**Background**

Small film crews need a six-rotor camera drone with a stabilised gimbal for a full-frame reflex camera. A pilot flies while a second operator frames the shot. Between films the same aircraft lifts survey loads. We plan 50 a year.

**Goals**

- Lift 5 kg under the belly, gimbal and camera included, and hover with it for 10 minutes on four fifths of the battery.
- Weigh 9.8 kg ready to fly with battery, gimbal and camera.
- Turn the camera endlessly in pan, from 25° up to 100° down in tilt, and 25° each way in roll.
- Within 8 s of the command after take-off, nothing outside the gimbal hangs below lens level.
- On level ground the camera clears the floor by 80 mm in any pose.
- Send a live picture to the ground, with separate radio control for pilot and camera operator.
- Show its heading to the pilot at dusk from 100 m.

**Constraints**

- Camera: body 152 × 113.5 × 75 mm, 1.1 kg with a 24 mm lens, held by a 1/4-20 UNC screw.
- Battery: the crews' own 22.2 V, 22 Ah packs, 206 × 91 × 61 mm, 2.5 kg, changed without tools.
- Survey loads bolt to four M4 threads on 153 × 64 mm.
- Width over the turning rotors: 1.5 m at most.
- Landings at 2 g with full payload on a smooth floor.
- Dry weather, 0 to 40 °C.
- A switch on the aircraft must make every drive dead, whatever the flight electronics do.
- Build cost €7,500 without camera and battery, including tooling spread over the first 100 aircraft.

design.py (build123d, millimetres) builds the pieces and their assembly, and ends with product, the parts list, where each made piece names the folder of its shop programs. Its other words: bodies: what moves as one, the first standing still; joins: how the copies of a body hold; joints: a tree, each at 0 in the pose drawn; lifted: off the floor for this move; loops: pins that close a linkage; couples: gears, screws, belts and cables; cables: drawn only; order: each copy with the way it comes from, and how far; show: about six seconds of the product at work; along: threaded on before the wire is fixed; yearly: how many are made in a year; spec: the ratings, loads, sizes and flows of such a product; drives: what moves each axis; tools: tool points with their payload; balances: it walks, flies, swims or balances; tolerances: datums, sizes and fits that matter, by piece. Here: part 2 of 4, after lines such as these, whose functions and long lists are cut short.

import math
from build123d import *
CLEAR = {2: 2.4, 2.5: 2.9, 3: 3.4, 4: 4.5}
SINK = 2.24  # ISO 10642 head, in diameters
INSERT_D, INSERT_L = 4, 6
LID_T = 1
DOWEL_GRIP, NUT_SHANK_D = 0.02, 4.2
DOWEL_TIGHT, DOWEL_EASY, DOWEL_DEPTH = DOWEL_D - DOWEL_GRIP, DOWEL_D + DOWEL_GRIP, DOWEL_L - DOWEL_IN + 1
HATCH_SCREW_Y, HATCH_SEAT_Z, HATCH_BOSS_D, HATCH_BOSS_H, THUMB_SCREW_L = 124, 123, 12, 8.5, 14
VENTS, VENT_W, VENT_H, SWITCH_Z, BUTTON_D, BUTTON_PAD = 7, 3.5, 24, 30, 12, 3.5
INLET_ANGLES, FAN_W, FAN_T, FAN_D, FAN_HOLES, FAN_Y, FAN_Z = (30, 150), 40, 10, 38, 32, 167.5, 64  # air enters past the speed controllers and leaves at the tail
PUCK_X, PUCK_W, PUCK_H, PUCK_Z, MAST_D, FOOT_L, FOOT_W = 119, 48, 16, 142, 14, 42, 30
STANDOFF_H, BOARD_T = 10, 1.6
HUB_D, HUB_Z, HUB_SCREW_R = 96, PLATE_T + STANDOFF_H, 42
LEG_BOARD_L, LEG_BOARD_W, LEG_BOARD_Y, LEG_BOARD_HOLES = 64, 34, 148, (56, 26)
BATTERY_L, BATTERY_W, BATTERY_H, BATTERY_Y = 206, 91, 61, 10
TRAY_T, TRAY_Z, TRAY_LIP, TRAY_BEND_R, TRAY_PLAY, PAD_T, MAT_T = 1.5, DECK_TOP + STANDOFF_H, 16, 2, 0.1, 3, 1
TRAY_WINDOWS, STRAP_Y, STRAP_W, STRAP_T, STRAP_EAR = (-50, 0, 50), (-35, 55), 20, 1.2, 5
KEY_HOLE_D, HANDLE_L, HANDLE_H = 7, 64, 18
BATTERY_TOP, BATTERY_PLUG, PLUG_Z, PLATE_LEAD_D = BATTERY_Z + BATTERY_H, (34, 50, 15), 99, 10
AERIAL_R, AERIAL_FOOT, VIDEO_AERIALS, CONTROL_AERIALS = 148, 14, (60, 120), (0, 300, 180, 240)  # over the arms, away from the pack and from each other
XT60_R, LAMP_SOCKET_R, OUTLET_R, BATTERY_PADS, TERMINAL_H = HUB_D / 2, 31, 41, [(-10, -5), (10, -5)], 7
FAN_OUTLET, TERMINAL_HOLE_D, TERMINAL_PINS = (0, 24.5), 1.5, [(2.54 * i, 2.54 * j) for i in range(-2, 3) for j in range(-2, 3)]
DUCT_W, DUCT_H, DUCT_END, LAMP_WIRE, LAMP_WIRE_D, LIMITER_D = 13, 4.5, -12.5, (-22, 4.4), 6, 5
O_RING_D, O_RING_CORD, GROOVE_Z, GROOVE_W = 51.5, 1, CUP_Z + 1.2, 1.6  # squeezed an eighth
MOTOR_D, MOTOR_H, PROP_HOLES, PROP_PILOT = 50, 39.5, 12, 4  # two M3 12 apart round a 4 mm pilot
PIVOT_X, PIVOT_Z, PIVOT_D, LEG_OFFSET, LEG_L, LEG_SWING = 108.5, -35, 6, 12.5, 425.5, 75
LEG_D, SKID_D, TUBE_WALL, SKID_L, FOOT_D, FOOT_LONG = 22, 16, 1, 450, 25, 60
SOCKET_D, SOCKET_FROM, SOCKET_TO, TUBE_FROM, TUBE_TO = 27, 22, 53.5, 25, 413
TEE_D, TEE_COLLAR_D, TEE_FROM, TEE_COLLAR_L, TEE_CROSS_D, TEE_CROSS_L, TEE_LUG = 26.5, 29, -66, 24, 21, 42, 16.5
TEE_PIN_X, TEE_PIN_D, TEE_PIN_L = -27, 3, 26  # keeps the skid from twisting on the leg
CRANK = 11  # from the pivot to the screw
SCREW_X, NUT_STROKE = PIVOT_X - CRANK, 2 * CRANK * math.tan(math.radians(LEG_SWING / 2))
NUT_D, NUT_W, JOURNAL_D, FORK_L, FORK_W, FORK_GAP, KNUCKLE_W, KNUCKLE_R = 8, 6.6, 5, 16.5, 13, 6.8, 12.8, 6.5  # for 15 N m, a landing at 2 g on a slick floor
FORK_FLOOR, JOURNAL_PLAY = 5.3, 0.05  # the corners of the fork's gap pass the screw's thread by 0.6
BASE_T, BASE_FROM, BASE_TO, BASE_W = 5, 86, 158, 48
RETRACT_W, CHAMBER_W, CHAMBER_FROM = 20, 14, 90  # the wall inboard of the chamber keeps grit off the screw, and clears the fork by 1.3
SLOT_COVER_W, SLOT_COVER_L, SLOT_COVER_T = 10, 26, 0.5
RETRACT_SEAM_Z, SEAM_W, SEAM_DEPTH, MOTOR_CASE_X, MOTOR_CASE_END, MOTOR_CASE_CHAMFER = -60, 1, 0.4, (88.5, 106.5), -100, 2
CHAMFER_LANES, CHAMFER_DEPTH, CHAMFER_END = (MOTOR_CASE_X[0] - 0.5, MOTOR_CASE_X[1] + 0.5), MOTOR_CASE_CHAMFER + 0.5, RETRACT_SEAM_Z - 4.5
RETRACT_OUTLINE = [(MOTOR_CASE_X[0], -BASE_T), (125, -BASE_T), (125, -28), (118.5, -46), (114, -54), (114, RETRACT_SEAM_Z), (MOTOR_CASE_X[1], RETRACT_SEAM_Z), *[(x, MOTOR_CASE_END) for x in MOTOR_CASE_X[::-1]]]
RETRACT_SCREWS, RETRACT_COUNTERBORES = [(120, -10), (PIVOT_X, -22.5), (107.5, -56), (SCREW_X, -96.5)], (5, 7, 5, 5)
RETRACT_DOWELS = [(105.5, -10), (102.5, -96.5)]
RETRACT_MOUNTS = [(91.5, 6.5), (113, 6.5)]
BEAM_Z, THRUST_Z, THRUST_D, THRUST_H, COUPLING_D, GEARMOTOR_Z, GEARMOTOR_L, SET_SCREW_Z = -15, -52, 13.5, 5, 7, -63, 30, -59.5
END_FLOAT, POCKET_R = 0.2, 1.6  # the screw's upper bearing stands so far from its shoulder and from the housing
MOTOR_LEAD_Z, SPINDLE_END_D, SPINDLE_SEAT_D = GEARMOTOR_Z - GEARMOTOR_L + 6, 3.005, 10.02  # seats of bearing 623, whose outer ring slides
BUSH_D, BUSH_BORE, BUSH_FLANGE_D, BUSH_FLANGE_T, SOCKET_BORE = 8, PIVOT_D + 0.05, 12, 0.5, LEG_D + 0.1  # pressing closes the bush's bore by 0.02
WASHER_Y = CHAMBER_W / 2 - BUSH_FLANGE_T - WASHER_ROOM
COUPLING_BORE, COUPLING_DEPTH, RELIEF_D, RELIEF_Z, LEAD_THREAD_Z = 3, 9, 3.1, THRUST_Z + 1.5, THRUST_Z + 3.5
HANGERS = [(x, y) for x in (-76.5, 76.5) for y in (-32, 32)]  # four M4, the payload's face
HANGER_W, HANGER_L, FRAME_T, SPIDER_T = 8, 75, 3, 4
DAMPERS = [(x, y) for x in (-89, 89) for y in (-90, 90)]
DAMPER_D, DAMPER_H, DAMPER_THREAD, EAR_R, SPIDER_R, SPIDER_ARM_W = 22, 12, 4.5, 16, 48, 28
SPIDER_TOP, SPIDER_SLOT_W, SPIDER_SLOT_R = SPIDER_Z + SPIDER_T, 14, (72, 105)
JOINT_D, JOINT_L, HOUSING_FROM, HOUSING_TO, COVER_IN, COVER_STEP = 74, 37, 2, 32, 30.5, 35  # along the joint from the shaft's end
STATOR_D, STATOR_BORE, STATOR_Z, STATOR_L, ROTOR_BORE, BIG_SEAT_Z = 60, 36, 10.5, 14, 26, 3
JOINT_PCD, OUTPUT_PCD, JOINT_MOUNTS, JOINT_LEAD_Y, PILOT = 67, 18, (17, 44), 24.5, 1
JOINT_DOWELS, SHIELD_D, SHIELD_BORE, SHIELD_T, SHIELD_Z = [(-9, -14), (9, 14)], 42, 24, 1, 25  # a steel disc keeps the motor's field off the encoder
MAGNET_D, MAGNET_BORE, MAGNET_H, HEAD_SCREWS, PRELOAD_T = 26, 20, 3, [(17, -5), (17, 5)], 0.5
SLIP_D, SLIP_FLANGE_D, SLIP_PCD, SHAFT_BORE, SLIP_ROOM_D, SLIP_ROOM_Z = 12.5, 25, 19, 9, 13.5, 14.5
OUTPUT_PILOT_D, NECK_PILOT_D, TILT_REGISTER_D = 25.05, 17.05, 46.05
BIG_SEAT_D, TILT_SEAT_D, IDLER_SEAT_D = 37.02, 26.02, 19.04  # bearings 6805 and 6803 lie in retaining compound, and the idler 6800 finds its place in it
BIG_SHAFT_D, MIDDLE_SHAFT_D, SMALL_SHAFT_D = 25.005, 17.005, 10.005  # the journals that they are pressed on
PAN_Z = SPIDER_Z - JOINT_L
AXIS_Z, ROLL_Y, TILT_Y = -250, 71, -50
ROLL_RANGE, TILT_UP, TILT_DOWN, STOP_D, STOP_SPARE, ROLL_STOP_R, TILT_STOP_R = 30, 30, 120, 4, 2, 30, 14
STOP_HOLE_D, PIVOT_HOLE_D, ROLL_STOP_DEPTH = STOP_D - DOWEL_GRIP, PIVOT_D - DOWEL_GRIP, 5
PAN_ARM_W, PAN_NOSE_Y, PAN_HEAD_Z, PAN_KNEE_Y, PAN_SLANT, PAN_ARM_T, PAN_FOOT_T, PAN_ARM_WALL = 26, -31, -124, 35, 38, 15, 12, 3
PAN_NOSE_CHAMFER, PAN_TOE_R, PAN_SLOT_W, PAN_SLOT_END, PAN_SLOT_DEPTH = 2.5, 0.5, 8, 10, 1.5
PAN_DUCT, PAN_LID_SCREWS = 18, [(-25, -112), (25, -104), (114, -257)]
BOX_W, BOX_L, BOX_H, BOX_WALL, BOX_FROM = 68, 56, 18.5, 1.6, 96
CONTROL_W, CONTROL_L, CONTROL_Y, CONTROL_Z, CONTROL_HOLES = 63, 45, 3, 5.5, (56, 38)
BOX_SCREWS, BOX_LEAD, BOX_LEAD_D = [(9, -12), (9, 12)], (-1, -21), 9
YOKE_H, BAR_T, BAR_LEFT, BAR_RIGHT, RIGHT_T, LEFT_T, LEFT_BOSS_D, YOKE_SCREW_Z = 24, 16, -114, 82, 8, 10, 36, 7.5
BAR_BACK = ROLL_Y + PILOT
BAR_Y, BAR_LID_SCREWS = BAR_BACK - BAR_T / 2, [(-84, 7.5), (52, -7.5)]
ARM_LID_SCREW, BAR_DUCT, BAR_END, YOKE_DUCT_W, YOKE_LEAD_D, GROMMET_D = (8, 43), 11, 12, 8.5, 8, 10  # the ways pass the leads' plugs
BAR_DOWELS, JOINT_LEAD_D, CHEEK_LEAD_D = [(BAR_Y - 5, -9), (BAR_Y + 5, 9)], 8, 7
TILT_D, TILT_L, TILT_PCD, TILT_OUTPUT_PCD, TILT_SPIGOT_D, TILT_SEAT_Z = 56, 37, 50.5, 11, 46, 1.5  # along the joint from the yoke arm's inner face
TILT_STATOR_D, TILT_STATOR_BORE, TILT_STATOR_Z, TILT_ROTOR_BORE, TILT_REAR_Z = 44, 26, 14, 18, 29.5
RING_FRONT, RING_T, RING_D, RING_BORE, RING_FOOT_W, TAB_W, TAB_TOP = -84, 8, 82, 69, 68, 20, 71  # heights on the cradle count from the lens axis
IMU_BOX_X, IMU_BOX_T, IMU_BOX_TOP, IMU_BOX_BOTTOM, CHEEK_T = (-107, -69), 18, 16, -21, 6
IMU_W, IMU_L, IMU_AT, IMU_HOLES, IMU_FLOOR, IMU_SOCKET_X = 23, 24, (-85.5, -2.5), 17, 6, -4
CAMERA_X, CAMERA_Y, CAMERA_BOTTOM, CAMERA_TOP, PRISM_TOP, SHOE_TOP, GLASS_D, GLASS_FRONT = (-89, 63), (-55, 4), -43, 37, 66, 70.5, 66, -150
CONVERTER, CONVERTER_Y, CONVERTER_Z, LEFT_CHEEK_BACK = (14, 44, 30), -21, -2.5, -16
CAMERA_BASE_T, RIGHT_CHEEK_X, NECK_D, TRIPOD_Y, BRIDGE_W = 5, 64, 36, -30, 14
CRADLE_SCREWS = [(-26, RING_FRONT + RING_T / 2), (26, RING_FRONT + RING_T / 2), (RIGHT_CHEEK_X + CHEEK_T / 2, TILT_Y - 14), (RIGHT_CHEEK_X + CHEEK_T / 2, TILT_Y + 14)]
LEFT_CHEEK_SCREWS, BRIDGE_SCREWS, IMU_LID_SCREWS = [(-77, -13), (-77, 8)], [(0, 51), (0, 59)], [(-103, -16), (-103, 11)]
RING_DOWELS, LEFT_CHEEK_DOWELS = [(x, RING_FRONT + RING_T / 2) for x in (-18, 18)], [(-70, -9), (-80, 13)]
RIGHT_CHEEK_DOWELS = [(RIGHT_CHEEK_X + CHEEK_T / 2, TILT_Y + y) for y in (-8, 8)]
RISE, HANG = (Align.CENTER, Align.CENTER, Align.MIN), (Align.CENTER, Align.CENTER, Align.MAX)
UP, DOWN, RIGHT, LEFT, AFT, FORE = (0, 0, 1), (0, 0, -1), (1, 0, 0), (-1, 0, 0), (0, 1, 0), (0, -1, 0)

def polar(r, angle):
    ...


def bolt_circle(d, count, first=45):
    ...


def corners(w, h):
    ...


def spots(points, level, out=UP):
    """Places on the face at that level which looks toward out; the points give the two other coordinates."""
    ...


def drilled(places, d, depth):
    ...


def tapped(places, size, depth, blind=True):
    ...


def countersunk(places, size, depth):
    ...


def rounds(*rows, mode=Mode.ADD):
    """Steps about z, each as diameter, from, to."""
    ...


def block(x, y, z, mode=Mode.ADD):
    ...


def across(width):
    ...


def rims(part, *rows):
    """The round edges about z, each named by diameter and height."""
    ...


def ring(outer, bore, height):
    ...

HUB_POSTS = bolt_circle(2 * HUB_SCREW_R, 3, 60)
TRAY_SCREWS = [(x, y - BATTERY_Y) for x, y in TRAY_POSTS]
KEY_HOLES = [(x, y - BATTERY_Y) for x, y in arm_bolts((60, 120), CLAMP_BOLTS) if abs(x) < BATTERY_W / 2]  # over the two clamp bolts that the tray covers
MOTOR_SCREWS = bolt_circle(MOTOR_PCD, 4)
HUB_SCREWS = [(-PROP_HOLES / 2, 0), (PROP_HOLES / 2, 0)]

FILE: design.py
def retract_half(side):
    """The half of the leg's housing on that side of y = 0."""
    parting, skin = Plane.XZ, side * RETRACT_W / 2
    inward, outside = -side, (0, side, 0)
    with BuildPart() as half:
        with BuildSketch(parting) as outline:
            Polygon(*RETRACT_OUTLINE[::-1], align=None)
            fillet([v for v in outline.vertices() if THRUST_Z - 3 < v.Y < BEAM_Z], 3)
            fillet([v for v in outline.vertices() if v.Y < THRUST_Z - 5], POCKET_R)
        extrude(amount=inward * RETRACT_W / 2)
        for x in CHAMFER_LANES:  # the chamfers run out under the seam
            with BuildSketch(Plane.XY.offset(CHAMFER_END)), Locations((x, skin)):
                RegularPolygon(CHAMFER_DEPTH, 4)
            extrude(amount=-2 * GEARMOTOR_L, mode=Mode.SUBTRACT)
            with Locations(*spots([(x, CHAMFER_END)], skin, outside)):
                Cone(0, CHAMFER_DEPTH, CHAMFER_DEPTH, align=HANG, mode=Mode.SUBTRACT)
        with BuildSketch(parting) as chamber:
            Polygon((CHAMBER_FROM, BEAM_Z), (CHAMBER_FROM, THRUST_Z), (109, THRUST_Z), (110.5, -54), (110.5, -70), (135, -70), (135, BEAM_Z), align=None)
            fillet([v for v in chamber.vertices() if v.X < CHAMBER_FROM + 0.01], POCKET_R)
            with Locations(RETRACT_SCREWS[1]):
                Circle(3, mode=Mode.SUBTRACT)
        extrude(amount=inward * CHAMBER_W / 2, mode=Mode.SUBTRACT)
        for width, low, high, depth in ((5, BEAM_Z - 3, 0, 2.5), (THRUST_D + 0.1, THRUST_Z - THRUST_H, THRUST_Z + 3, THRUST_D / 2 + 0.05), (7.7, GEARMOTOR_Z - 3, THRUST_Z, 3.85),
                                        (12.1, GEARMOTOR_Z - GEARMOTOR_L - 2 * END_FLOAT, GEARMOTOR_Z + 2 * END_FLOAT, 5)):
            with BuildSketch(parting):
                with Locations((SCREW_X, (low + high) / 2)):
                    RectangleRounded(width, high - low, POCKET_R)
            extrude(amount=inward * depth, mode=Mode.SUBTRACT)
        with BuildSketch(parting):
            with Locations((SCREW_X, PIVOT_Z)):
                SlotCenterToCenter(NUT_STROKE, JOURNAL_D, rotation=90)
        extrude(amount=inward * RETRACT_W / 2, mode=Mode.SUBTRACT)
        block((80, 135), (skin - side * SEAM_DEPTH, skin), (RETRACT_SEAM_Z - SEAM_W, RETRACT_SEAM_Z), Mode.SUBTRACT)
        drilled(spots([(PIVOT_X, PIVOT_Z)], skin, outside), BUSH_D, RETRACT_W / 2)
        drilled(spots(RETRACT_DOWELS, skin, outside), DOWEL_TIGHT if side > 0 else DOWEL_EASY, RETRACT_W / 2)
        if side > 0:
            with BuildSketch(parting):
                SlotCenterPoint((SCREW_X - 6, MOTOR_LEAD_Z + 9), (SCREW_X, MOTOR_LEAD_Z), 4)  # for the motor's leads; silicone stops it round them
            extrude(amount=inward * 8.5, mode=Mode.SUBTRACT)
            tapped(spots(RETRACT_SCREWS, 0, FORE), 2.5, RETRACT_W / 2, blind=False)
        else:
            drilled(spots(RETRACT_SCREWS, skin, outside), CLEAR[2.5], RETRACT_W / 2)
            for screw, d in zip(RETRACT_SCREWS, RETRACT_COUNTERBORES):
                drilled(spots([screw], skin, outside), d, 2.5)
        tapped(spots([(x, side * y) for x, y in RETRACT_MOUNTS], -BASE_T), 3, 6)
    return half.part


def make_retract_body():
    return retract_half(1)


def make_retract_cover():
    return retract_half(-1)


FORK_ANGLE, SPOT_D = 180 + LEG_SWING / 2, 2 * KNUCKLE_R + 0.5


def make_knuckle():
    """About the pivot, with the leg along x."""
    with BuildSketch() as fork:
        Rectangle(FORK_L, FORK_W, align=(Align.MIN, Align.CENTER))
        fillet(fork.vertices().group_by(Axis.X)[-1], 2)
        with Locations((CRANK + 5, 0)):
            SlotCenterToCenter(10.4, JOURNAL_D, mode=Mode.SUBTRACT)
    with BuildPart() as knuckle:
        with BuildSketch(Plane.XZ):
            Circle(KNUCKLE_R)
            add(fork.sketch, rotation=FORK_ANGLE)
            with BuildLine():
                web = Polyline(polar(KNUCKLE_R, 70), polar(KNUCKLE_R, -75), *[(SOCKET_FROM, LEG_OFFSET + z) for z in across(SOCKET_D)])
                RadiusArc(web @ 1, web @ 0, 40)
            make_face()
        extrude(amount=KNUCKLE_W / 2, both=True)
        with Locations(Rot(0, -FORK_ANGLE, 0)):
            block((FORK_FLOOR, 2 * FORK_L), across(FORK_GAP), across(2 * FORK_W), Mode.SUBTRACT)
        with Locations(*spots([(0, LEG_OFFSET)], SOCKET_FROM, RIGHT)):
            Cylinder(SOCKET_D / 2, SOCKET_TO - SOCKET_FROM, align=RISE)
        drilled(spots([(0, LEG_OFFSET)], SOCKET_TO, RIGHT), SOCKET_BORE, SOCKET_TO - TUBE_FROM)
        drilled(spots([(0, 0)], KNUCKLE_W / 2, AFT), PIVOT_HOLE_D, KNUCKLE_W)
        drilled(spots([(0, 0)], KNUCKLE_W / 2, AFT) + spots([(0, 0)], -KNUCKLE_W / 2, FORE), SPOT_D, KNUCKLE_W / 2 - WASHER_Y)
    return knuckle.part


SPINDLE_SHOULDER = -BASE_T + END_FLOAT
LEAD_SCREW_TOP = SPINDLE_SHOULDER + 4


def make_lead_screw():
    """M4"""
    with BuildPart() as screw:
        rounds((COUPLING_D - 0.05, GEARMOTOR_Z + 1, THRUST_Z), (10, THRUST_Z, RELIEF_Z), (RELIEF_D, RELIEF_Z, LEAD_THREAD_Z), (4, LEAD_THREAD_Z, SPINDLE_SHOULDER), (SPINDLE_END_D, SPINDLE_SHOULDER, LEAD_SCREW_TOP))
        chamfer(rims(screw, (COUPLING_D - 0.05, GEARMOTOR_Z + 1), (SPINDLE_END_D, LEAD_SCREW_TOP)), 0.3)
        drilled(spots([(0, 0)], GEARMOTOR_Z + 1, DOWN), COUPLING_BORE, COUPLING_DEPTH)
        drilled(spots([(0, SET_SCREW_Z)], COUPLING_D / 2, RIGHT), 2, COUPLING_D / 2)
    return screw.part


def make_barrel_nut():
    """Its journals lie on z"""
    with BuildPart() as nut:
        rounds((JOURNAL_D - JOURNAL_PLAY, *across(RETRACT_W - 0.4)), (NUT_D, *across(NUT_W)))
        chamfer(rims(nut, *[(JOURNAL_D - JOURNAL_PLAY, z) for z in across(RETRACT_W - 0.4)]), 0.3)
        tapped(spots([(0, 0)], NUT_D / 2, AFT), 4, NUT_D, blind=False)
    return nut.part


def make_thrust_bush():
    with BuildPart() as bush:
        rounds((THRUST_D, 0, THRUST_H))
        rounds((COUPLING_D, 0, THRUST_H), mode=Mode.SUBTRACT)
        chamfer(rims(bush, (THRUST_D, 0)), POCKET_R + 0.1)
        chamfer(rims(bush, (COUPLING_D, THRUST_H)), 0.3)
    return bush.part


def make_pivot_bush():
    length = (RETRACT_W - CHAMBER_W) / 2
    with BuildPart() as bush:
        rounds((BUSH_FLANGE_D, -BUSH_FLANGE_T, 0), (BUSH_D + 0.03, 0, length))
        rounds((BUSH_BORE, -BUSH_FLANGE_T, length), mode=Mode.SUBTRACT)
        chamfer(rims(bush, (BUSH_D + 0.03, length)), 0.3)
    return bush.part


def make_slot_cover():
    """Keeps grit out of the slot that guides the nut"""
    with BuildPart() as cover:
        with BuildSketch():
            RectangleRounded(SLOT_COVER_W, SLOT_COVER_L, 2)
        extrude(amount=SLOT_COVER_T)
    return cover.part


def make_leg_tube():
    with BuildPart() as tube:
        add(ring(LEG_D, LEG_D - 2 * TUBE_WALL, TUBE_TO - TUBE_FROM))
        drilled(spots([(0, LEG_L + TEE_PIN_X - TUBE_FROM)], LEG_D / 2, RIGHT), TEE_PIN_D, LEG_D)
    return tube.part


def make_skid():
    return ring(SKID_D, SKID_D - 2 * TUBE_WALL, SKID_L)


def make_skid_sleeve():
    return ring(FOOT_D, SKID_D, FOOT_LONG)


TEE_SCREW = (TEE_FROM + TEE_COLLAR_L / 2, TEE_LUG)


def make_tee():
    """About the skid's middle, with the leg toward -x."""
    with BuildPart() as tee:
        with BuildSketch():
            Polygon((TEE_FROM, 0), (-2, 0), (-2, TEE_CROSS_D / 2 - 0.5), (-13, TEE_D / 2), (TEE_FROM + TEE_COLLAR_L, TEE_D / 2), (TEE_FROM + TEE_COLLAR_L, TEE_COLLAR_D / 2), (TEE_FROM, TEE_COLLAR_D / 2), align=None)
        revolve(axis=Axis.X)
        Cylinder(TEE_CROSS_D / 2, TEE_CROSS_L, rotation=(90, 0, 0))
        with BuildSketch():
            with Locations((TEE_SCREW[0], TEE_LUG - 2)):
                RectangleRounded(14, 13, 3)
        extrude(amount=6, both=True)
        drilled(spots([(0, 0)], TEE_CROSS_L / 2, AFT), SKID_D + 0.3, TEE_CROSS_L)
        drilled(spots([(0, 0)], TEE_FROM, LEFT), SOCKET_BORE, TUBE_TO - LEG_L - TEE_FROM)
        block((TEE_FROM, TEE_FROM + TEE_COLLAR_L + 4), (0, 2 * TEE_LUG), across(1.5), Mode.SUBTRACT)
        drilled(spots([TEE_SCREW], 15), CLEAR[3], 30)
        drilled(spots([(TEE_PIN_X, 0)], 15), TEE_PIN_D, 30)
        drilled(spots([TEE_SCREW], 15) + spots([TEE_SCREW], -15, DOWN), 7.5, 9)
    return tee.part


# ================================================================ gimbal mount
def make_hanger():
    with BuildPart() as hanger:
        Box(HANGER_W, HANGER_W, HANGER_L, align=HANG)
        tapped(spots([(0, 0)], 0), 3, 9)
        tapped(spots([(0, 0)], -HANGER_L, DOWN), 4, 10)
    return hanger.part


FRAME_WINDOWS = [[(48, -70), (63, -90), (74, -88), (74, -70)], [(48, -65), (72, -65), (68, -36), (48, -36)], [(48, -31), (68, -31), (76, -20), (76, -2.5), (48, -2.5)],
                 [(48, 2.5), (76, 2.5), (76, 20), (68, 31), (48, 31)], [(48, 36), (68, 36), (72, 62), (48, 56)], [(50, 62), (73, 68), (73, 88), (54, 76)]]


def make_damper_frame():
    ear_x, ear_y = DAMPERS[-1]
    with BuildSketch() as side:
        Polygon((43, -72), (60, -96), (ear_x, -ear_y - EAR_R), (ear_x + 9, -ear_y + 13), (83, -62), (83, 62), (ear_x + 9, ear_y - 13), (ear_x - 6, ear_y + EAR_R - 1), (50, 80), (0, 76), (0, 62), (43, 58), align=None)
        with Locations((ear_x, -ear_y), (ear_x, ear_y)):
            Circle(EAR_R + 0.5)
        for window in FRAME_WINDOWS:
            with BuildSketch(mode=Mode.SUBTRACT) as opening:
                Polygon(*window, align=None)
                fillet(opening.vertices(), 3.2)
    with BuildPart() as frame:
        with BuildSketch() as outline:
            add(side.sketch)
            mirror(about=Plane.YZ)
            fillet([v for v in outline.vertices() if abs(abs(v.X) - 43) < 0.01], 8)
        extrude(amount=-FRAME_T)
        drilled(spots(HANGERS, 0), CLEAR[4], FRAME_T)
        drilled(spots(DAMPERS, 0), CLEAR[3], FRAME_T)
    return frame.part


SLIP_SCREWS = bolt_circle(SLIP_PCD, 2, 0)


def make_gimbal_plate():
    with BuildPart() as plate:
        with BuildSketch() as outline:
            Circle(SPIDER_R)
            for ear in DAMPERS[2:]:
                SlotCenterPoint((0, 0), ear, SPIDER_ARM_W)
            fillet([v for v in outline.vertices() if abs(math.hypot(v.X, v.Y) - SPIDER_R) < 0.01 and abs(v.Y) > 1], 30)
            with Locations(*DAMPERS):
                Circle(EAR_R)
            for ear in DAMPERS:
                along = Vector(ear).normalized()
                SlotCenterPoint(along * sum(SPIDER_SLOT_R) / 2, along * SPIDER_SLOT_R[1], SPIDER_SLOT_W, mode=Mode.SUBTRACT)
        extrude(amount=SPIDER_T)
        drilled(spots(DAMPERS + corners(*JOINT_MOUNTS), SPIDER_T), CLEAR[3], SPIDER_T)
        drilled(spots(JOINT_DOWELS, SPIDER_T), DOWEL_EASY, SPIDER_T)
        drilled(spots([(0, 0)], SPIDER_T), SLIP_D + 0.5, SPIDER_T)
        drilled(spots([(0, JOINT_LEAD_Y)], SPIDER_T), PLATE_LEAD_D, SPIDER_T)
        tapped(spots(SLIP_SCREWS, SPIDER_T), 2.5, SPIDER_T, blind=False)
    return plate.part


# ================================================================ pan and roll joints
JOINT_SCREWS = bolt_circle(JOINT_PCD, 4)
OUTPUT_SCREWS = bolt_circle(OUTPUT_PCD, 4)
ROLL_STOP_ANGLE = ROLL_RANGE + STOP_SPARE + math.degrees(math.asin((YOKE_H + STOP_D) / 2 / ROLL_STOP_R))
ROLL_STOPS = [polar(ROLL_STOP_R, ROLL_STOP_ANGLE), polar(ROLL_STOP_R, 180 - ROLL_STOP_ANGLE)]
BIG_SEAT_TOP = BIG_SEAT_Z + 7
MAGNET_Z = COVER_IN - MAGNET_H - 0.5


def make_joint_housing():
    with BuildPart() as housing:
        rounds((JOINT_D, HOUSING_FROM, HOUSING_TO))
        rounds((33, 0, BIG_SEAT_Z), (BIG_SEAT_D, BIG_SEAT_Z, BIG_SEAT_TOP), (STATOR_D - 4, BIG_SEAT_TOP, STATOR_Z), (STATOR_D + 0.05, STATOR_Z, HOUSING_TO), mode=Mode.SUBTRACT)
        chamfer(rims(housing, (BIG_SEAT_D, BIG_SEAT_TOP), (STATOR_D + 0.05, HOUSING_TO), (JOINT_D, HOUSING_TO)), 0.4)
        chamfer(rims(housing, (JOINT_D, HOUSING_FROM)), 1)
        tapped(spots(JOINT_SCREWS, HOUSING_TO), 3, 7)
        drilled(spots(ROLL_STOPS, HOUSING_FROM, DOWN), STOP_HOLE_D, ROLL_STOP_DEPTH)
    return housing.part


def make_joint_cover():
    with BuildPart() as cover:
        rounds((JOINT_D, HOUSING_TO, COVER_STEP), (STATOR_D, COVER_IN, JOINT_L))
        rounds((26.02, COVER_IN, COVER_IN + 5 + PRELOAD_T), (22, COVER_IN, JOINT_L), mode=Mode.SUBTRACT)
        chamfer(rims(cover, (26.02, COVER_IN), (STATOR_D, COVER_IN), (JOINT_D, HOUSING_TO), (JOINT_D, COVER_STEP), (STATOR_D, JOINT_L)), 0.4)
        drilled(spots(JOINT_SCREWS, COVER_STEP), CLEAR[3], COVER_STEP - HOUSING_TO)
        drilled(spots(JOINT_DOWELS, JOINT_L), DOWEL_TIGHT, JOINT_L - COVER_IN)
        tapped(spots(corners(*JOINT_MOUNTS), JOINT_L), 3, JOINT_L - COVER_IN, blind=False)
        drilled(spots([(0, JOINT_LEAD_Y)], JOINT_L), JOINT_LEAD_D, JOINT_L - COVER_IN)
        tapped(spots(HEAD_SCREWS, COVER_IN, DOWN), 2, JOINT_L - COVER_IN, blind=False)
    return cover.part


def make_joint_shaft():
    with BuildPart() as shaft:
        rounds((BIG_SHAFT_D, 0, BIG_SEAT_TOP), (28.5, BIG_SEAT_TOP, STATOR_Z + 1), (ROTOR_BORE - 0.05, STATOR_Z + 1, SHIELD_Z), (SHIELD_BORE - 0.2, SHIELD_Z, MAGNET_Z),
               (MAGNET_BORE - 0.05, MAGNET_Z, COVER_IN), (MIDDLE_SHAFT_D, COVER_IN, COVER_IN + 5))
        rounds((SHAFT_BORE, 0, JOINT_L), (SLIP_ROOM_D, SLIP_ROOM_Z, JOINT_L), mode=Mode.SUBTRACT)
        chamfer(rims(shaft, (BIG_SHAFT_D, 0), (MIDDLE_SHAFT_D, COVER_IN + 5), (ROTOR_BORE - 0.05, SHIELD_Z)), 0.3)
        tapped(spots(OUTPUT_SCREWS, 0, DOWN), 3, 7)
    return shaft.part


def make_encoder_shield():
    return ring(SHIELD_D, SHIELD_BORE, SHIELD_T)


PAN_TOP = PAN_Z + PILOT
PAN_FOOT_Y = ROLL_Y + JOINT_L
SLANT_DOWN, SLANT_OUT = Vector(0, *polar(1, PAN_SLANT - 90)), Vector(0, *polar(1, PAN_SLANT))
BOX = Plane(Vector(0, PAN_KNEE_Y, PAN_HEAD_Z) + SLANT_OUT * PAN_ARM_T + SLANT_DOWN * BOX_FROM, x_dir=RIGHT, z_dir=SLANT_OUT).location
FOOT_SCREWS = [(x, AXIS_Z + z) for x, z in corners(*JOINT_MOUNTS)]
CONTROL_POSTS = [(x, CONTROL_Y + y) for x, y in corners(*CONTROL_HOLES)]
PAN_ROOF, PAN_ANKLE, PAN_GROOVE = PAN_TOP - 5, AXIS_Z + JOINT_D / 2 + 2, (9, 8)


def slant_y(z, inside=0):
    """Where the pan arm's slanted front, or a line so far behind it, passes that height."""
    return PAN_KNEE_Y + (PAN_HEAD_Z - z) * math.tan(math.radians(PAN_SLANT)) + inside / math.cos(math.radians(PAN_SLANT))


def slant_z(y, inside):
    return PAN_HEAD_Z - (y - slant_y(PAN_HEAD_Z, inside)) / math.tan(math.radians(PAN_SLANT))


def pan_arm_outline(nose=PAN_NOSE_Y):
    back, toe = PAN_FOOT_Y + PAN_FOOT_T, AXIS_Z - 28
    with BuildSketch() as outline:
        Polygon((nose, PAN_TOP), (nose, PAN_HEAD_Z), (PAN_KNEE_Y, PAN_HEAD_Z), (slant_y(PAN_ANKLE), PAN_ANKLE), (PAN_FOOT_Y, PAN_ANKLE), (PAN_FOOT_Y, toe), (back, toe),
                (back, slant_z(back, PAN_ARM_T)), (slant_y(PAN_TOP, PAN_ARM_T), PAN_TOP), align=None)
        fillet([v for v in outline.vertices() if abs(v.X - PAN_KNEE_Y) < 0.01], 8)
        fillet([v for v in outline.vertices() if abs(v.X - PAN_FOOT_Y) < 0.01 and v.Y > AXIS_Z], 3.1)
        fillet(outline.vertices().group_by(Axis.Y)[0], PAN_TOE_R)
    return outline.sketch


def make_pan_arm():
    floor, elbow, end, front, back = PAN_HEAD_Z + PAN_ARM_WALL, PAN_ANKLE + 2, AXIS_Z + 26, PAN_FOOT_Y + 2, PAN_FOOT_Y + PAN_FOOT_T - 2
    with BuildPart() as arm:
        extrude(Plane.YZ * pan_arm_outline(), PAN_ARM_W / 2, both=True)
        chamfer(arm.edges().filter_by(Axis.Z).group_by(Axis.Y)[0], PAN_NOSE_CHAMFER)
        with BuildSketch(Plane.YZ.offset(-PAN_ARM_W / 2)) as duct:
            Polygon((PAN_NOSE_Y + 10, PAN_ROOF), (PAN_NOSE_Y + 10, floor), (slant_y(floor, 2), floor), (slant_y(elbow, 2), elbow), (front, elbow), (front, end), (back, end),
                    (back, slant_z(back, PAN_ARM_T - 2)), (slant_y(PAN_ROOF, PAN_ARM_T - 2), PAN_ROOF), align=None)
            with Locations(PAN_LID_SCREWS[1]):
                Circle(3.5, mode=Mode.SUBTRACT)
            fillet([v for v in duct.vertices() if abs(v.X - front) > 0.01 or v.Y < end + 1], 3.1)
        extrude(amount=PAN_DUCT, mode=Mode.SUBTRACT)
        with BuildSketch(Plane.XZ.offset(-PAN_FOOT_Y)):
            SlotCenterPoint((0, AXIS_Z + 13), (0, AXIS_Z - 1), PAN_GROOVE[0])
        extrude(amount=-PAN_GROOVE[1], mode=Mode.SUBTRACT)
        drilled(spots([(0, 0)], PAN_TOP), OUTPUT_PILOT_D, PILOT)
        drilled(spots([(0, 0)], PAN_TOP), SHAFT_BORE, 7)
        drilled(spots(OUTPUT_SCREWS, PAN_TOP), CLEAR[3], 6)
        drilled(spots(OUTPUT_SCREWS, PAN_HEAD_Z, DOWN), 6, PAN_ROOF - PAN_HEAD_Z)
        with BuildSketch(Plane.XY.offset(PAN_HEAD_Z)):
            with Locations(*[(x, 0) for x, _ in OUTPUT_SCREWS[:2]]):
                SlotCenterToCenter(2 * PAN_SLOT_END, PAN_SLOT_W, rotation=90)
        extrude(amount=PAN_SLOT_DEPTH, mode=Mode.SUBTRACT)
        drilled(spots(FOOT_SCREWS, PAN_FOOT_Y + PAN_FOOT_T, AFT), CLEAR[3], PAN_FOOT_T)
        drilled(spots([(-x, AXIS_Z + z) for x, z in JOINT_DOWELS], PAN_FOOT_Y + PAN_FOOT_T, AFT), DOWEL_EASY, PAN_FOOT_T)
        tapped(spots(PAN_LID_SCREWS, -PAN_ARM_W / 2, LEFT), 2, 5)
        tapped([BOX * p for p in spots(BOX_SCREWS, 0)], 3, 6)
        drilled([BOX * Pos(*BOX_LEAD)], BOX_LEAD_D, 5)
    return arm.part


def lid(outline, *holes):
    """A sheet cover; each group of holes is its diameter and its places."""
    with BuildPart() as cover:
        extrude(outline, LID_T)
        for d, points in holes:
            drilled(spots(points, LID_T), d, LID_T)
    return cover.part


def make_pan_arm_lid():
    return lid(pan_arm_outline(PAN_NOSE_Y + PAN_NOSE_CHAMFER), (CLEAR[2], PAN_LID_SCREWS))


def make_control_box():
    with BuildPart() as box:
        with BuildSketch():
            RectangleRounded(BOX_W, BOX_L, 2.5)
        extrude(amount=BOX_H)
        block(across(BOX_W - 2 * BOX_WALL), across(BOX_L - 2 * BOX_WALL), (BOX_WALL, BOX_H), Mode.SUBTRACT)
        with Locations(*CONTROL_POSTS):
            Cylinder(2.7, CONTROL_Z, align=RISE)
        drilled(spots(CONTROL_POSTS, CONTROL_Z), 1.8, CONTROL_Z)
        drilled(spots(BOX_SCREWS, BOX_WALL), CLEAR[3], BOX_WALL)
        drilled(spots([BOX_LEAD], BOX_WALL), BOX_LEAD_D, BOX_WALL)
    return box.part


def make_control_lid():
    with BuildPart() as cover:
        with BuildSketch(Plane.XY.offset(BOX_H)):
            RectangleRounded(BOX_W, BOX_L, 2.5)
        extrude(amount=BOX_WALL)
        with Locations(*spots(CONTROL_POSTS, BOX_H)):
            Cylinder(2.7, BOX_H - CONTROL_Z - BOARD_T, align=HANG)
        drilled(spots(CONTROL_POSTS, BOX_H + BOX_WALL), 2.5, BOX_H)
        with BuildSketch(Plane.XY.offset(BOX_H)):
            with GridLocations(6, 0, 7, 1):
                SlotOverall(24, 2, rotation=90)
        extrude(amount=BOX_WALL, mode=Mode.SUBTRACT)
    return cover.part


# ================================================================ yoke and tilt joint
YOKE_REACH = BAR_BACK - TILT_Y
YOKE_SCREWS = [(z, BAR_Y - TILT_Y) for z in (-YOKE_SCREW_Z, YOKE_SCREW_Z)]
YOKE_LEAD_Y = BAR_Y - 2
RIGHT_ARM_DOWELS, LEFT_ARM_DOWELS = ([(hand * z, y - TILT_Y) for y, z in BAR_DOWELS] for hand in (-1, 1))
TILT_SCREWS, TILT_OUTPUT_SCREWS = bolt_circle(TILT_PCD, 4), bolt_circle(TILT_OUTPUT_PCD, 4)

TILT_SEAT_TOP = TILT_SEAT_Z + 5
TILT_MAGNET_Z = TILT_SEAT_TOP + 1


def make_yoke_bar():
    front = BAR_BACK - BAR_T
    with BuildPart() as bar:
        block((BAR_LEFT, BAR_RIGHT), (front, BAR_BACK), across(YOKE_H))
        with BuildSketch(Plane.XZ.offset(-front)) as duct:
            with Locations(((BAR_LEFT + BAR_RIGHT) / 2, 0)):
                Rectangle(BAR_RIGHT - BAR_LEFT - 2 * BAR_END, YOKE_H - 4)
            with Locations(*BAR_LID_SCREWS):
                Circle(3.5, mode=Mode.SUBTRACT)
            fillet([v for v in duct.vertices() if abs(abs(v.Y) - YOKE_H / 2 + 2) < 0.01], 3.1)
        extrude(amount=-BAR_DUCT, mode=Mode.SUBTRACT)
        drilled(spots([(0, 0)], BAR_BACK, AFT), OUTPUT_PILOT_D, PILOT)
        drilled(spots([(0, 0)], BAR_BACK, AFT), SHAFT_BORE, BAR_T)
        drilled(spots(OUTPUT_SCREWS, BAR_BACK, AFT), CLEAR[3], BAR_T)
        tapped(spots(BAR_LID_SCREWS, front, FORE), 2, 5)
        for end, out in ((BAR_LEFT, LEFT), (BAR_RIGHT, RIGHT)):
            tapped(spots([(BAR_Y, -YOKE_SCREW_Z), (BAR_Y, YOKE_SCREW_Z)], end, out), 3, 8)
            drilled(spots([(YOKE_LEAD_Y, 0)], end, out), YOKE_LEAD_D, BAR_END + 2)
            drilled(spots(BAR_DOWELS, end, out), DOWEL_TIGHT, DOWEL_DEPTH)
    return bar.part


def make_yoke_bar_lid():
    with BuildSketch() as outline:
        with Locations(((BAR_LEFT + BAR_RIGHT) / 2, 0)):
            RectangleRounded(BAR_RIGHT - BAR_LEFT - 16, YOKE_H, 2)
    return lid(outline.sketch, (CLEAR[2], BAR_LID_SCREWS))


def yoke_arm_outline(boss):
    """About the tilt axis, with the arm along y."""
    with BuildSketch() as outline:
        Circle(boss / 2)
        Rectangle(YOKE_H, YOKE_REACH, align=(Align.CENTER, Align.MIN))
        fillet([v for v in outline.vertices() if 1 < v.Y < boss], 12)
    return outline.sketch


def yoke_arm_duct(top, start):
    with BuildSketch(Plane.XY.offset(top)) as duct:
        SlotCenterPoint((0, (start + YOKE_LEAD_Y - TILT_Y) / 2), (0, start), YOKE_DUCT_W)
    return duct.sketch


def make_right_yoke_arm():
    with BuildPart() as arm:
        extrude(yoke_arm_outline(TILT_D), RIGHT_T)
        rounds((22, 0, TILT_SEAT_Z), (TILT_SEAT_D, TILT_SEAT_Z, TILT_SEAT_TOP), (TILT_REGISTER_D, TILT_SEAT_TOP, RIGHT_T), mode=Mode.SUBTRACT)
        chamfer(rims(arm, (TILT_SEAT_D, TILT_SEAT_TOP)), 0.3)
        extrude(yoke_arm_duct(RIGHT_T, 19.5), 2 - RIGHT_T, mode=Mode.SUBTRACT)
        drilled(spots([(0, YOKE_LEAD_Y - TILT_Y)], RIGHT_T), YOKE_LEAD_D, RIGHT_T)
        drilled(spots(YOKE_SCREWS, RIGHT_T), CLEAR[3], RIGHT_T)
        drilled(spots(RIGHT_ARM_DOWELS, RIGHT_T), DOWEL_EASY, RIGHT_T)
        drilled(spots(TILT_SCREWS, RIGHT_T), CLEAR[2.5], RIGHT_T)
        tapped(spots(HEAD_SCREWS + [ARM_LID_SCREW], RIGHT_T), 2, RIGHT_T, blind=False)
    return arm.part


def make_right_yoke_lid():
    with BuildSketch() as outline:
        with Locations((0, YOKE_REACH)):
            RectangleRounded(YOKE_H, YOKE_REACH - TILT_D / 2 - 0.3, 1, align=(Align.CENTER, Align.MAX))
    return lid(outline.sketch, (CLEAR[2], [ARM_LID_SCREW]), (CLEAR[3], YOKE_SCREWS))


def make_left_yoke_arm():
    with BuildPart() as arm:
        extrude(yoke_arm_outline(LEFT_BOSS_D), LEFT_T)
        rounds((IDLER_SEAT_D, 0, 5.5), (15, 5.5, LEFT_T), mode=Mode.SUBTRACT)
        chamfer(rims(arm, (IDLER_SEAT_D, 0)), 0.3)
        extrude(yoke_arm_duct(LEFT_T, 4), -4, mode=Mode.SUBTRACT)
        extrude(yoke_arm_duct(LEFT_T, 21), 2 - LEFT_T, mode=Mode.SUBTRACT)
        with BuildSketch():
            with BuildLine() as sweep_line:
                CenterArc((0, 0), TILT_STOP_R, TILT_UP + STOP_SPARE, -TILT_UP - TILT_DOWN - 2 * STOP_SPARE)
            SlotArc(sweep_line.edge(), STOP_D + 0.4)
        extrude(amount=2.5, mode=Mode.SUBTRACT)
        drilled(spots([(0, YOKE_LEAD_Y - TILT_Y)], LEFT_T), YOKE_LEAD_D, LEFT_T)
        drilled(spots(YOKE_SCREWS, LEFT_T), CLEAR[3], LEFT_T)
        drilled(spots(LEFT_ARM_DOWELS, LEFT_T), DOWEL_EASY, LEFT_T)
        tapped(spots([ARM_LID_SCREW], LEFT_T), 2, 5)
    return arm.part


def make_left_yoke_lid():
    return lid(yoke_arm_outline(LEFT_BOSS_D), (CLEAR[2], [ARM_LID_SCREW]), (CLEAR[3], YOKE_SCREWS))


def make_tilt_housing():
    floor = TILT_STATOR_Z + STATOR_L
    with BuildPart() as housing:
        rounds((TILT_SPIGOT_D, TILT_SEAT_TOP + 0.2, RIGHT_T), (TILT_D, RIGHT_T, TILT_L))
        rounds((TILT_STATOR_D + 0.05, 0, floor), (TILT_STATOR_D - 4, floor, TILT_REAR_Z), (19.02, TILT_REAR_Z, TILT_REAR_Z + 5 + PRELOAD_T), mode=Mode.SUBTRACT)
        chamfer(rims(housing, (19.02, TILT_REAR_Z), (TILT_STATOR_D + 0.05, TILT_SEAT_TOP + 0.2)), 0.3)
        chamfer(rims(housing, (TILT_D, TILT_L)), 0.5)
        tapped(spots(TILT_SCREWS, RIGHT_T, DOWN), 2.5, 7)
    return housing.part


TILT_SHAFT_END = -1 - PILOT


def make_tilt_shaft():
    collar = TILT_MAGNET_Z + MAGNET_H
    with BuildPart() as shaft:
        rounds((MIDDLE_SHAFT_D, TILT_SHAFT_END, TILT_SEAT_TOP), (MAGNET_BORE - 0.05, TILT_SEAT_TOP, collar), (23, collar, TILT_STATOR_Z + 1), (TILT_ROTOR_BORE - 0.05, TILT_STATOR_Z + 1, TILT_STATOR_Z + STATOR_L),
               (12.8, TILT_STATOR_Z + STATOR_L, TILT_REAR_Z), (SMALL_SHAFT_D, TILT_REAR_Z, TILT_REAR_Z + 4.8))
        chamfer(rims(shaft, (MIDDLE_SHAFT_D, TILT_SHAFT_END), (SMALL_SHAFT_D, TILT_REAR_Z + 4.8), (TILT_ROTOR_BORE - 0.05, TILT_STATOR_Z + STATOR_L)), 0.4)
        tapped(spots(TILT_OUTPUT_SCREWS, TILT_SHAFT_END, DOWN), 2.5, 7)
    return shaft.part


# ================================================================ camera cradle
RING_BACK, IMU_BOX_BACK = RING_FRONT + RING_T, RING_FRONT + IMU_BOX_T
IMU_Y = RING_FRONT + IMU_FLOOR + 2
IMU_SCREWS = [(IMU_AT[0], IMU_AT[1] + z) for z in across(IMU_HOLES)]
NECK_END, NECK_FLOOR = BAR_RIGHT - 1, BAR_RIGHT - 6
IMU_LEAD = (IMU_AT[0] + IMU_SOCKET_X, IMU_AT[1])


def make_lens_ring():
    box_z = (IMU_BOX_TOP + IMU_BOX_BOTTOM) / 2
    with BuildPart() as ring_plate:
        with BuildSketch(Plane.XZ.offset(-RING_FRONT)) as outline:
            Circle(RING_D / 2)
            Rectangle(TAB_W, TAB_TOP, align=(Align.CENTER, Align.MIN))
            fillet([v for v in outline.vertices() if 30 < v.Y < 50], 26)
            Rectangle(RING_FOOT_W, -CAMERA_BOTTOM, align=(Align.CENTER, Align.MAX))
            with Locations((IMU_BOX_X[0], box_z)):
                Rectangle(-IMU_BOX_X[0], IMU_BOX_TOP - IMU_BOX_BOTTOM, align=(Align.MIN, Align.CENTER))
            with Locations((-RING_FOOT_W / 2, IMU_BOX_BOTTOM)):
                Polygon((-12, 0), (0, -14), (0, 0), align=None)
            fillet([v for v in outline.vertices() if -60 < v.X and abs(v.X) > 30 and CAMERA_BOTTOM + 1 < v.Y < 20 and abs(v.Y) > 1], 4)
            Circle(RING_BORE / 2, mode=Mode.SUBTRACT)
        extrude(amount=-RING_T)
        block(IMU_BOX_X, (RING_FRONT, IMU_BOX_BACK), (IMU_BOX_BOTTOM, IMU_BOX_TOP))
        with BuildSketch(Plane.XZ.offset(-IMU_BOX_BACK)):
            with Locations(IMU_AT):
                RectangleRounded(IMU_W + 4, IMU_L + 7, 3.1)
        extrude(amount=IMU_BOX_BACK - IMU_Y, mode=Mode.SUBTRACT)
        tapped(spots(IMU_SCREWS, IMU_Y, AFT), 2, 4.5)
        tapped(spots(IMU_LID_SCREWS, IMU_BOX_BACK, AFT), 2, 5)
        tapped(spots(LEFT_CHEEK_SCREWS, IMU_BOX_X[0], LEFT), 3, 5)
        tapped(spots(CRADLE_SCREWS[:2], CAMERA_BOTTOM, DOWN), 3, 8)
        drilled(spots(LEFT_CHEEK_DOWELS, IMU_BOX_X[0], LEFT) + spots(RING_DOWELS, CAMERA_BOTTOM, DOWN), DOWEL_TIGHT, DOWEL_DEPTH)
        for width, depth in ((CLEAR[3] + 0.1, RING_T), (6.4, 3.2)):
            with BuildSketch(Plane.XZ.offset(-RING_FRONT)):
                SlotCenterPoint((0, BRIDGE_SCREWS[1][1] - 2), (0, BRIDGE_SCREWS[0][1] - 1), width)
            extrude(amount=-depth, mode=Mode.SUBTRACT)
    return ring_plate.part


def make_imu_lid():
    with BuildSketch() as outline:
        with Locations((sum(IMU_BOX_X) / 2, (IMU_BOX_TOP + IMU_BOX_BOTTOM) / 2)):
            RectangleRounded(IMU_BOX_X[1] - IMU_BOX_X[0] - 0.6, IMU_BOX_TOP - IMU_BOX_BOTTOM, 1.5)
    return lid(outline.sketch, (CLEAR[2], IMU_LID_SCREWS), (GROMMET_D, [IMU_LEAD]))


TILT_STOP = (TILT_Y, TILT_STOP_R)


def make_left_cheek():
    inner, outer = IMU_BOX_X[0], IMU_BOX_X[0] - CHEEK_T
    with BuildPart() as cheek:
        with BuildSketch(Plane.YZ.offset(outer)) as outline:
            with Locations((RING_FRONT, IMU_BOX_BOTTOM)):
                Rectangle(TILT_Y - RING_FRONT, IMU_BOX_TOP - IMU_BOX_BOTTOM, align=Align.MIN)
            with Locations((TILT_Y, 0)):
                Circle(LEFT_BOSS_D / 2 + 0.5)
            make_hull()
            with Locations((TILT_Y, CONVERTER_Z)):
                RectangleRounded(LEFT_CHEEK_BACK - TILT_Y, CONVERTER[2] - 8, 3, align=(Align.MIN, Align.CENTER))
            fillet([v for v in outline.vertices() if abs(math.hypot(v.X - TILT_Y, v.Y) - LEFT_BOSS_D / 2 - 0.5) < 0.01 and v.X > TILT_Y + 10], 5.5)
        extrude(amount=CHEEK_T)
        with Locations(*spots([(TILT_Y, 0)], outer, LEFT)):
            rounds((12.5, 0, 0.7), (SMALL_SHAFT_D, 0, 6))
            rounds((CHEEK_LEAD_D, -CHEEK_T, 6), mode=Mode.SUBTRACT)
        countersunk(spots(LEFT_CHEEK_SCREWS, outer, LEFT), 3, CHEEK_T)
        drilled(spots([TILT_STOP], outer, LEFT), STOP_HOLE_D, CHEEK_T)
        drilled(spots(LEFT_CHEEK_DOWELS, outer, LEFT), DOWEL_EASY, CHEEK_T)
    return cheek.part


def make_right_cheek():
    with BuildPart() as cheek:
        with BuildSketch(Plane.YZ.offset(RIGHT_CHEEK_X)) as outline:
            Polygon((RING_FRONT - 2, 19), (RING_FRONT - 2, -20), (TILT_Y - 20, -20), (TILT_Y - 20, CAMERA_BOTTOM), (TILT_Y + 20, CAMERA_BOTTOM), (TILT_Y + 20, 19), align=None)
            fillet([v for v in outline.vertices() if v.Y > CAMERA_BOTTOM + 1], 3.1)
            with Locations((RING_FRONT + 4.5, -0.5)):
                SlotOverall(32, 7, rotation=90, mode=Mode.SUBTRACT)
            with Locations((TILT_Y, -28.5)):
                RectangleRounded(16, 12, 4, mode=Mode.SUBTRACT)
        extrude(amount=CHEEK_T)
        with Locations(*spots([(TILT_Y, 0)], 0, RIGHT)):
            rounds((NECK_D, RIGHT_CHEEK_X, NECK_END))
            rounds((NECK_D - 6, RIGHT_CHEEK_X, NECK_FLOOR), (NECK_PILOT_D, NECK_END - PILOT, NECK_END), mode=Mode.SUBTRACT)
        drilled(spots([(TILT_Y + y, z) for y, z in TILT_OUTPUT_SCREWS], NECK_END, RIGHT), CLEAR[2.5], 6)
        tapped(spots(CRADLE_SCREWS[2:], CAMERA_BOTTOM, DOWN), 3, 8)
        drilled(spots(RIGHT_CHEEK_DOWELS, CAMERA_BOTTOM, DOWN), DOWEL_TIGHT, DOWEL_DEPTH)
    return cheek.part


def make_camera_base():
    right = RIGHT_CHEEK_X + CHEEK_T + 2
    with BuildPart() as base:
        with BuildSketch() as outline:
            Polygon((-RING_FOOT_W / 2, RING_FRONT - 1), (RING_FOOT_W / 2, RING_FRONT - 1), (RING_FOOT_W / 2 + 10, TILT_Y - 20), (right, TILT_Y - 20), (right, TILT_Y + 20), (20, TRIPOD_Y + 20),
                    (-RING_FOOT_W / 2, TRIPOD_Y + 20), align=None)
            fillet(outline.vertices(), 4)
            with Locations((0, TRIPOD_Y)):
                SlotCenterToCenter(20, 6.6, rotation=90, mode=Mode.SUBTRACT)  # for the 1/4-20 UNC camera screw
            with Locations((-19, -44), (19, -46)):
                RectangleRounded(16, 48, 4, mode=Mode.SUBTRACT)
            with Locations((46, TILT_Y + 1)):
                RectangleRounded(24, 30, 4, mode=Mode.SUBTRACT)
        extrude(amount=-CAMERA_BASE_T)
        countersunk(spots(CRADLE_SCREWS, -CAMERA_BASE_T, DOWN), 3, CAMERA_BASE_T)
        drilled(spots(RING_DOWELS + RIGHT_CHEEK_DOWELS, 0), DOWEL_EASY, CAMERA_BASE_T)
    return base.part


def make_bridge():
    top, knee, end = TAB_TOP - 1, CAMERA_Y[0] + 6, CAMERA_Y[1] - 20
    with BuildPart() as bridge:
        with BuildSketch(Plane.YZ) as outline:
            Polygon((RING_BACK, top), (RING_BACK, 46), (RING_BACK + 7, 46), (RING_BACK + 7, top - 5), (knee, SHOE_TOP), (end, SHOE_TOP), (end, SHOE_TOP + 5), (knee, SHOE_TOP + 5), align=None)
            fillet([v for v in outline.vertices() if abs(v.Y - top + 5) < 0.01 or abs(v.X - knee) < 0.01], 3.1)
        extrude(amount=BRIDGE_W / 2, both=True)
        tapped(spots(BRIDGE_SCREWS, RING_BACK, FORE), 3, 7, blind=False)
    return bridge.part


# ================================================================ circuit boards
def board(outline, thickness, d, holes):
    with BuildPart() as bare:
        extrude(outline, thickness)
        drilled(spots(holes, thickness), d, thickness)
    return bare.part


def make_power_hub():
    with BuildPart() as hub:
        rounds((HUB_D, 0, BOARD_T))
        drilled(spots(HUB_POSTS, BOARD_T), 3.2, BOARD_T)
        drilled(spots([(x + dx, y + dy) for x, y in BATTERY_PADS for dx, dy in TERMINAL_PINS], BOARD_T), TERMINAL_HOLE_D, BOARD_T)
    return hub.part


def make_leg_board():
    return board(Rectangle(LEG_BOARD_L, LEG_BOARD_W), BOARD_T, 3.2, corners(*LEG_BOARD_HOLES))


def make_gimbal_board():
    return board(Rectangle(CONTROL_W, CONTROL_L), BOARD_T, 2.4, corners(*CONTROL_HOLES))


def make_imu_board():
    return board(Rectangle(IMU_W, IMU_L), BOARD_T, 2.2, [(0, y) for y in across(IMU_HOLES)])


# ================================================================ standard parts
def hex_socket(size, top, depth):
    with BuildSketch(Plane.XY.offset(top)) as socket:
        RegularPolygon(size / 2, 6, major_radius=False)
    extrude(socket.sketch, -depth, mode=Mode.SUBTRACT)


def make_screw(name):
    """A screw by its standard's name, such as ISO4762 M3x8."""
    kind, size = name.split()
    d, length = map(float, size.lstrip("M").split("x"))
    with BuildPart() as screw:
        rounds((d, -length, 0))
        if kind == "ISO4762":
            rounds(({2: 3.8, 2.5: 4.5, 3: 5.5, 4: 7}[d], 0, d))
            hex_socket(0.8 * d, d, 0.55 * d)
        elif kind == "ISO10642":
            Cone(d / 2, SINK * d / 2, (SINK - 1) * d / 2, align=HANG)
            hex_socket(0.66 * d, 0, 0.4 * d)
        elif kind == "ISO4026":
            hex_socket(0.45 * d, 0, 0.4 * d)
        else:
            head, height = {"ISO7380": (1.9 * d, 0.55 * d), "ISO7045": (2 * d, 0.8 * d), "TAPPING": (1.9 * d, 0.83 * d)}[kind]
            rounds((head, 0, 0.3 * height))
            with Locations((0, 0, 0.3 * height)):
                Cone(head / 2, head / 3.4, 0.7 * height, align=RISE)
            hex_socket(0.6 * d, height, 0.6 * height)
    return screw.part


def make_hex(flats, height, bore, collar=0):
    with BuildPart() as nut:
        with BuildSketch():
            RegularPolygon(flats / 2, 6, major_radius=False)
        extrude(amount=height)
        rounds((flats - 0.4, 0, height + collar))
        rounds((bore, 0, height + collar), mode=Mode.SUBTRACT)
    return nut.part


def make_thumb_screw():
    """DIN 653; its knurl is left smooth"""
    with BuildPart() as screw:
        rounds((3, -THUMB_SCREW_L, 0), (12, 0, 2.5))
        chamfer(rims(screw, (12, 2.5)), 0.3)
    return screw.part


def make_insert():
    with BuildPart() as insert:
        rounds((INSERT_D, -INSERT_L, 0))
        rounds((3, -INSERT_L, 0), mode=Mode.SUBTRACT)
    return insert.part


def make_broaching_nut():
    with BuildPart() as nut:
        rounds((NUT_SHANK_D + 0.04, -1.5, 0), (5.6, 0, 1.5))
        rounds((3, -1.5, 1.5), mode=Mode.SUBTRACT)
    return nut.part


def make_o_ring():
    with BuildPart() as o_ring:
        Torus((O_RING_D + O_RING_CORD) / 2, O_RING_CORD / 2)
    return o_ring.part


def make_dowel(d, length):
    with BuildPart() as pin:
        rounds((d, 0, length))
        chamfer(pin.edges().filter_by(GeomType.CIRCLE), d / 10)
    return pin.part


BEARINGS = {"6805": (25, 28.8, 37, 7), "6803": (17, 19.9, 26, 5), "6800": (10, 12.9, 19, 5), "623": (3, 5.2, 10, 4)}  # bore, inner ring, outside, width


def make_bearing(number):
    bore, middle, outside, width = BEARINGS[number]
    return ring(middle, bore, width), ring(outside, middle + 0.2, width)


# ================================================================ bought units
MOTOR_BEARINGS, CAN_Z, BELL_Z = (1, 5.5, 23), 6, 27


def make_motor_base():
    with BuildPart() as base:
        rounds((34, 0, 2.5), (MOTOR_D, 2.5, CAN_Z - 0.5), (14, 0, BELL_Z))
        with PolarLocations(19, 4, start_angle=45):
            Box(9, 6, 2.5, align=RISE)
        rounds((11, 0, 9.5), (8, 0, BELL_Z), (11, MOTOR_BEARINGS[2], BELL_Z), mode=Mode.SUBTRACT)
        drilled(spots(MOTOR_SCREWS, 0, DOWN), 3, CAN_Z)
        block((-21, -11), across(DUCT_W), (0, CAN_Z), Mode.SUBTRACT)
    return base.part


def make_motor_stator():
    with BuildPart() as stator:
        rounds((21, 10, 24))
        with PolarLocations(15, 12), Locations((0, 0, 17)):
            Box(8.4, 5.4, 17)
            Box(11, 3, 14)
        rounds((14, 0, BELL_Z), mode=Mode.SUBTRACT)
    return stator.part


def make_motor_can():
    with BuildPart() as can:
        rounds((MOTOR_D, CAN_Z, BELL_Z))
        rounds((MOTOR_D - 3, CAN_Z, BELL_Z), mode=Mode.SUBTRACT)
        with PolarLocations(22.4, 14), Locations((0, 0, 17)):
            Box(2.6, 7.5, 15)
    return can.part


def make_motor_bell():
    with BuildPart() as bell:
        with BuildSketch(Plane.XZ):
            Polygon((0, 0.6), (1.98, 0.6), (1.98, BELL_Z + 0.2), (4, BELL_Z + 0.2), (4, 31), (12, 31), (22, BELL_Z + 1), (22, BELL_Z), (MOTOR_D / 2, BELL_Z), (MOTOR_D / 2, BELL_Z + 1.5), (22.5, BELL_Z + 4),
                    (10, 35), (10, MOTOR_H), (PROP_PILOT / 2 - 0.02, MOTOR_H), (PROP_PILOT / 2 - 0.02, MOTOR_H + 4), (0, MOTOR_H + 4), align=None)
        revolve(axis=Axis.Z)
        drilled(spots(bolt_circle(33, 6, 30), MOTOR_H), 10, 13)
        drilled(spots(HUB_SCREWS, MOTOR_H), 3, 7)
    return bell.part


def make_module(w, l, h, sockets=(), fins=0):
    """A cased electronic unit that stands on z = 0; a socket is its x, y, width and length, 3 proud of the top."""
    with BuildPart() as unit:
        with BuildSketch():
            RectangleRounded(w, l, 2)
        extrude(amount=h)
        chamfer(unit.edges().group_by(Axis.Z)[-1], 0.8)
        if fins:
            with Locations((0, 0, h)), GridLocations(0, 3, 1, fins):
                Box(w / 2, 1.5, 1.5, align=HANG, mode=Mode.SUBTRACT)
        for x, y, wide, long in sockets:
            with Locations((x, y, h)):
                Box(wide, long, 3, align=RISE)
    return unit.part


def make_plug(w, l, h):
    """Plug and socket, mated; they part along the longer side."""
    with BuildPart() as plug:
        Box(w, l, h, align=RISE)
        chamfer(plug.edges().filter_by(Axis.X if w > l else Axis.Y), 1)
    return plug.part


def make_plug_pad():
    with BuildPart() as pad:
        Box(*BATTERY_PLUG[:2], PAD_T, align=RISE)
    return pad.part


def make_battery():
    with BuildPart() as battery:
        Box(BATTERY_W, BATTERY_L, BATTERY_H, align=RISE)
        fillet(battery.edges().filter_by(Axis.Y), 3)
    return battery.part


def make_battery_handle():
    """A loop of webbing on the pack's top"""
    with BuildPart() as handle:
        with BuildSketch(Plane.YZ):
            RectangleRounded(HANDLE_L, 2 * HANDLE_H, 12)
            RectangleRounded(HANDLE_L - 2 * STRAP_T, 2 * (HANDLE_H - STRAP_T), 12 - STRAP_T, mode=Mode.SUBTRACT)
            Rectangle(HANDLE_L, HANDLE_H, align=(Align.CENTER, Align.MIN), mode=Mode.INTERSECT)
        extrude(amount=STRAP_W / 2, both=True)
    return handle.part


def battery_bed(thickness):
    """A key reaches the screws under it through its holes."""
    with BuildPart() as bed:
        with BuildSketch():
            RectangleRounded(BATTERY_W - 5, BATTERY_L - 10, 5)
            with Locations(*TRAY_SCREWS, *KEY_HOLES):
                Circle(KEY_HOLE_D / 2, mode=Mode.SUBTRACT)
        extrude(amount=thickness)
    return bed.part


def make_battery_pad():
    """It stands higher than the heads of the tray's screws"""
    return battery_bed(PAD_T)


def make_battery_mat():
    """It grips the pack"""
    return battery_bed(MAT_T)


def make_battery_buffer():
    with BuildPart() as buffer:
        with BuildSketch():
            RectangleRounded(80, TRAY_LIP - 4, 2)
        extrude(amount=PAD_T)
    return buffer.part


def make_strap():
    height = BATTERY_TOP - TRAY_Z
    with BuildPart() as strap:
        with BuildSketch(Plane.XZ), Locations((0, height / 2)):
            RectangleRounded(BATTERY_W + 2 * STRAP_T, height + 2 * STRAP_T, STRAP_T + 0.1)
            Rectangle(BATTERY_W, height, mode=Mode.SUBTRACT)
        extrude(amount=STRAP_W / 2, both=True)
    return strap.part


def make_puck():
    with BuildPart() as puck:
        with BuildSketch() as outline:
            with BuildLine():
                for angle in range(0, 360, 90):
                    ThreePointArc(polar(PUCK_W * 0.58, angle - 45), polar(PUCK_W / 2, angle), polar(PUCK_W * 0.58, angle + 45))
            make_face()
            fillet(outline.vertices(), 3)
        extrude(amount=PUCK_H)
        chamfer(puck.edges().group_by(Axis.Z)[-1], 2.5)
        chamfer(puck.edges().group_by(Axis.Z)[0], 1)
    return puck.part


def make_aerial(height):
    with BuildPart() as aerial:
        rounds((AERIAL_FOOT, 0, 4), (6, 4, height))
        fillet(rims(aerial, (6, height)), 2)
    return aerial.part


def make_fan():
    """Frame and wheel as one"""
    with BuildPart() as fan:
        with BuildSketch():
            RectangleRounded(FAN_W, FAN_W, 4)
            Circle(FAN_D / 2, mode=Mode.SUBTRACT)
            Circle(FAN_D / 4)
            with PolarLocations(FAN_D * 0.375, 7):
                Rectangle(FAN_D * 0.3, 1.2, rotation=15)
        extrude(amount=FAN_T)
        drilled(spots(corners(FAN_HOLES, FAN_HOLES), FAN_T), CLEAR[3], FAN_T)
    return fan.part


def make_button():
    """For a 12 mm panel hole."""
    with BuildPart() as button:
        rounds((14, 0, 1.5), (9, 0, 2.5), (BUTTON_D, -14, 0))
        block(across(6), across(0.6), (-19, -14))
    return button.part
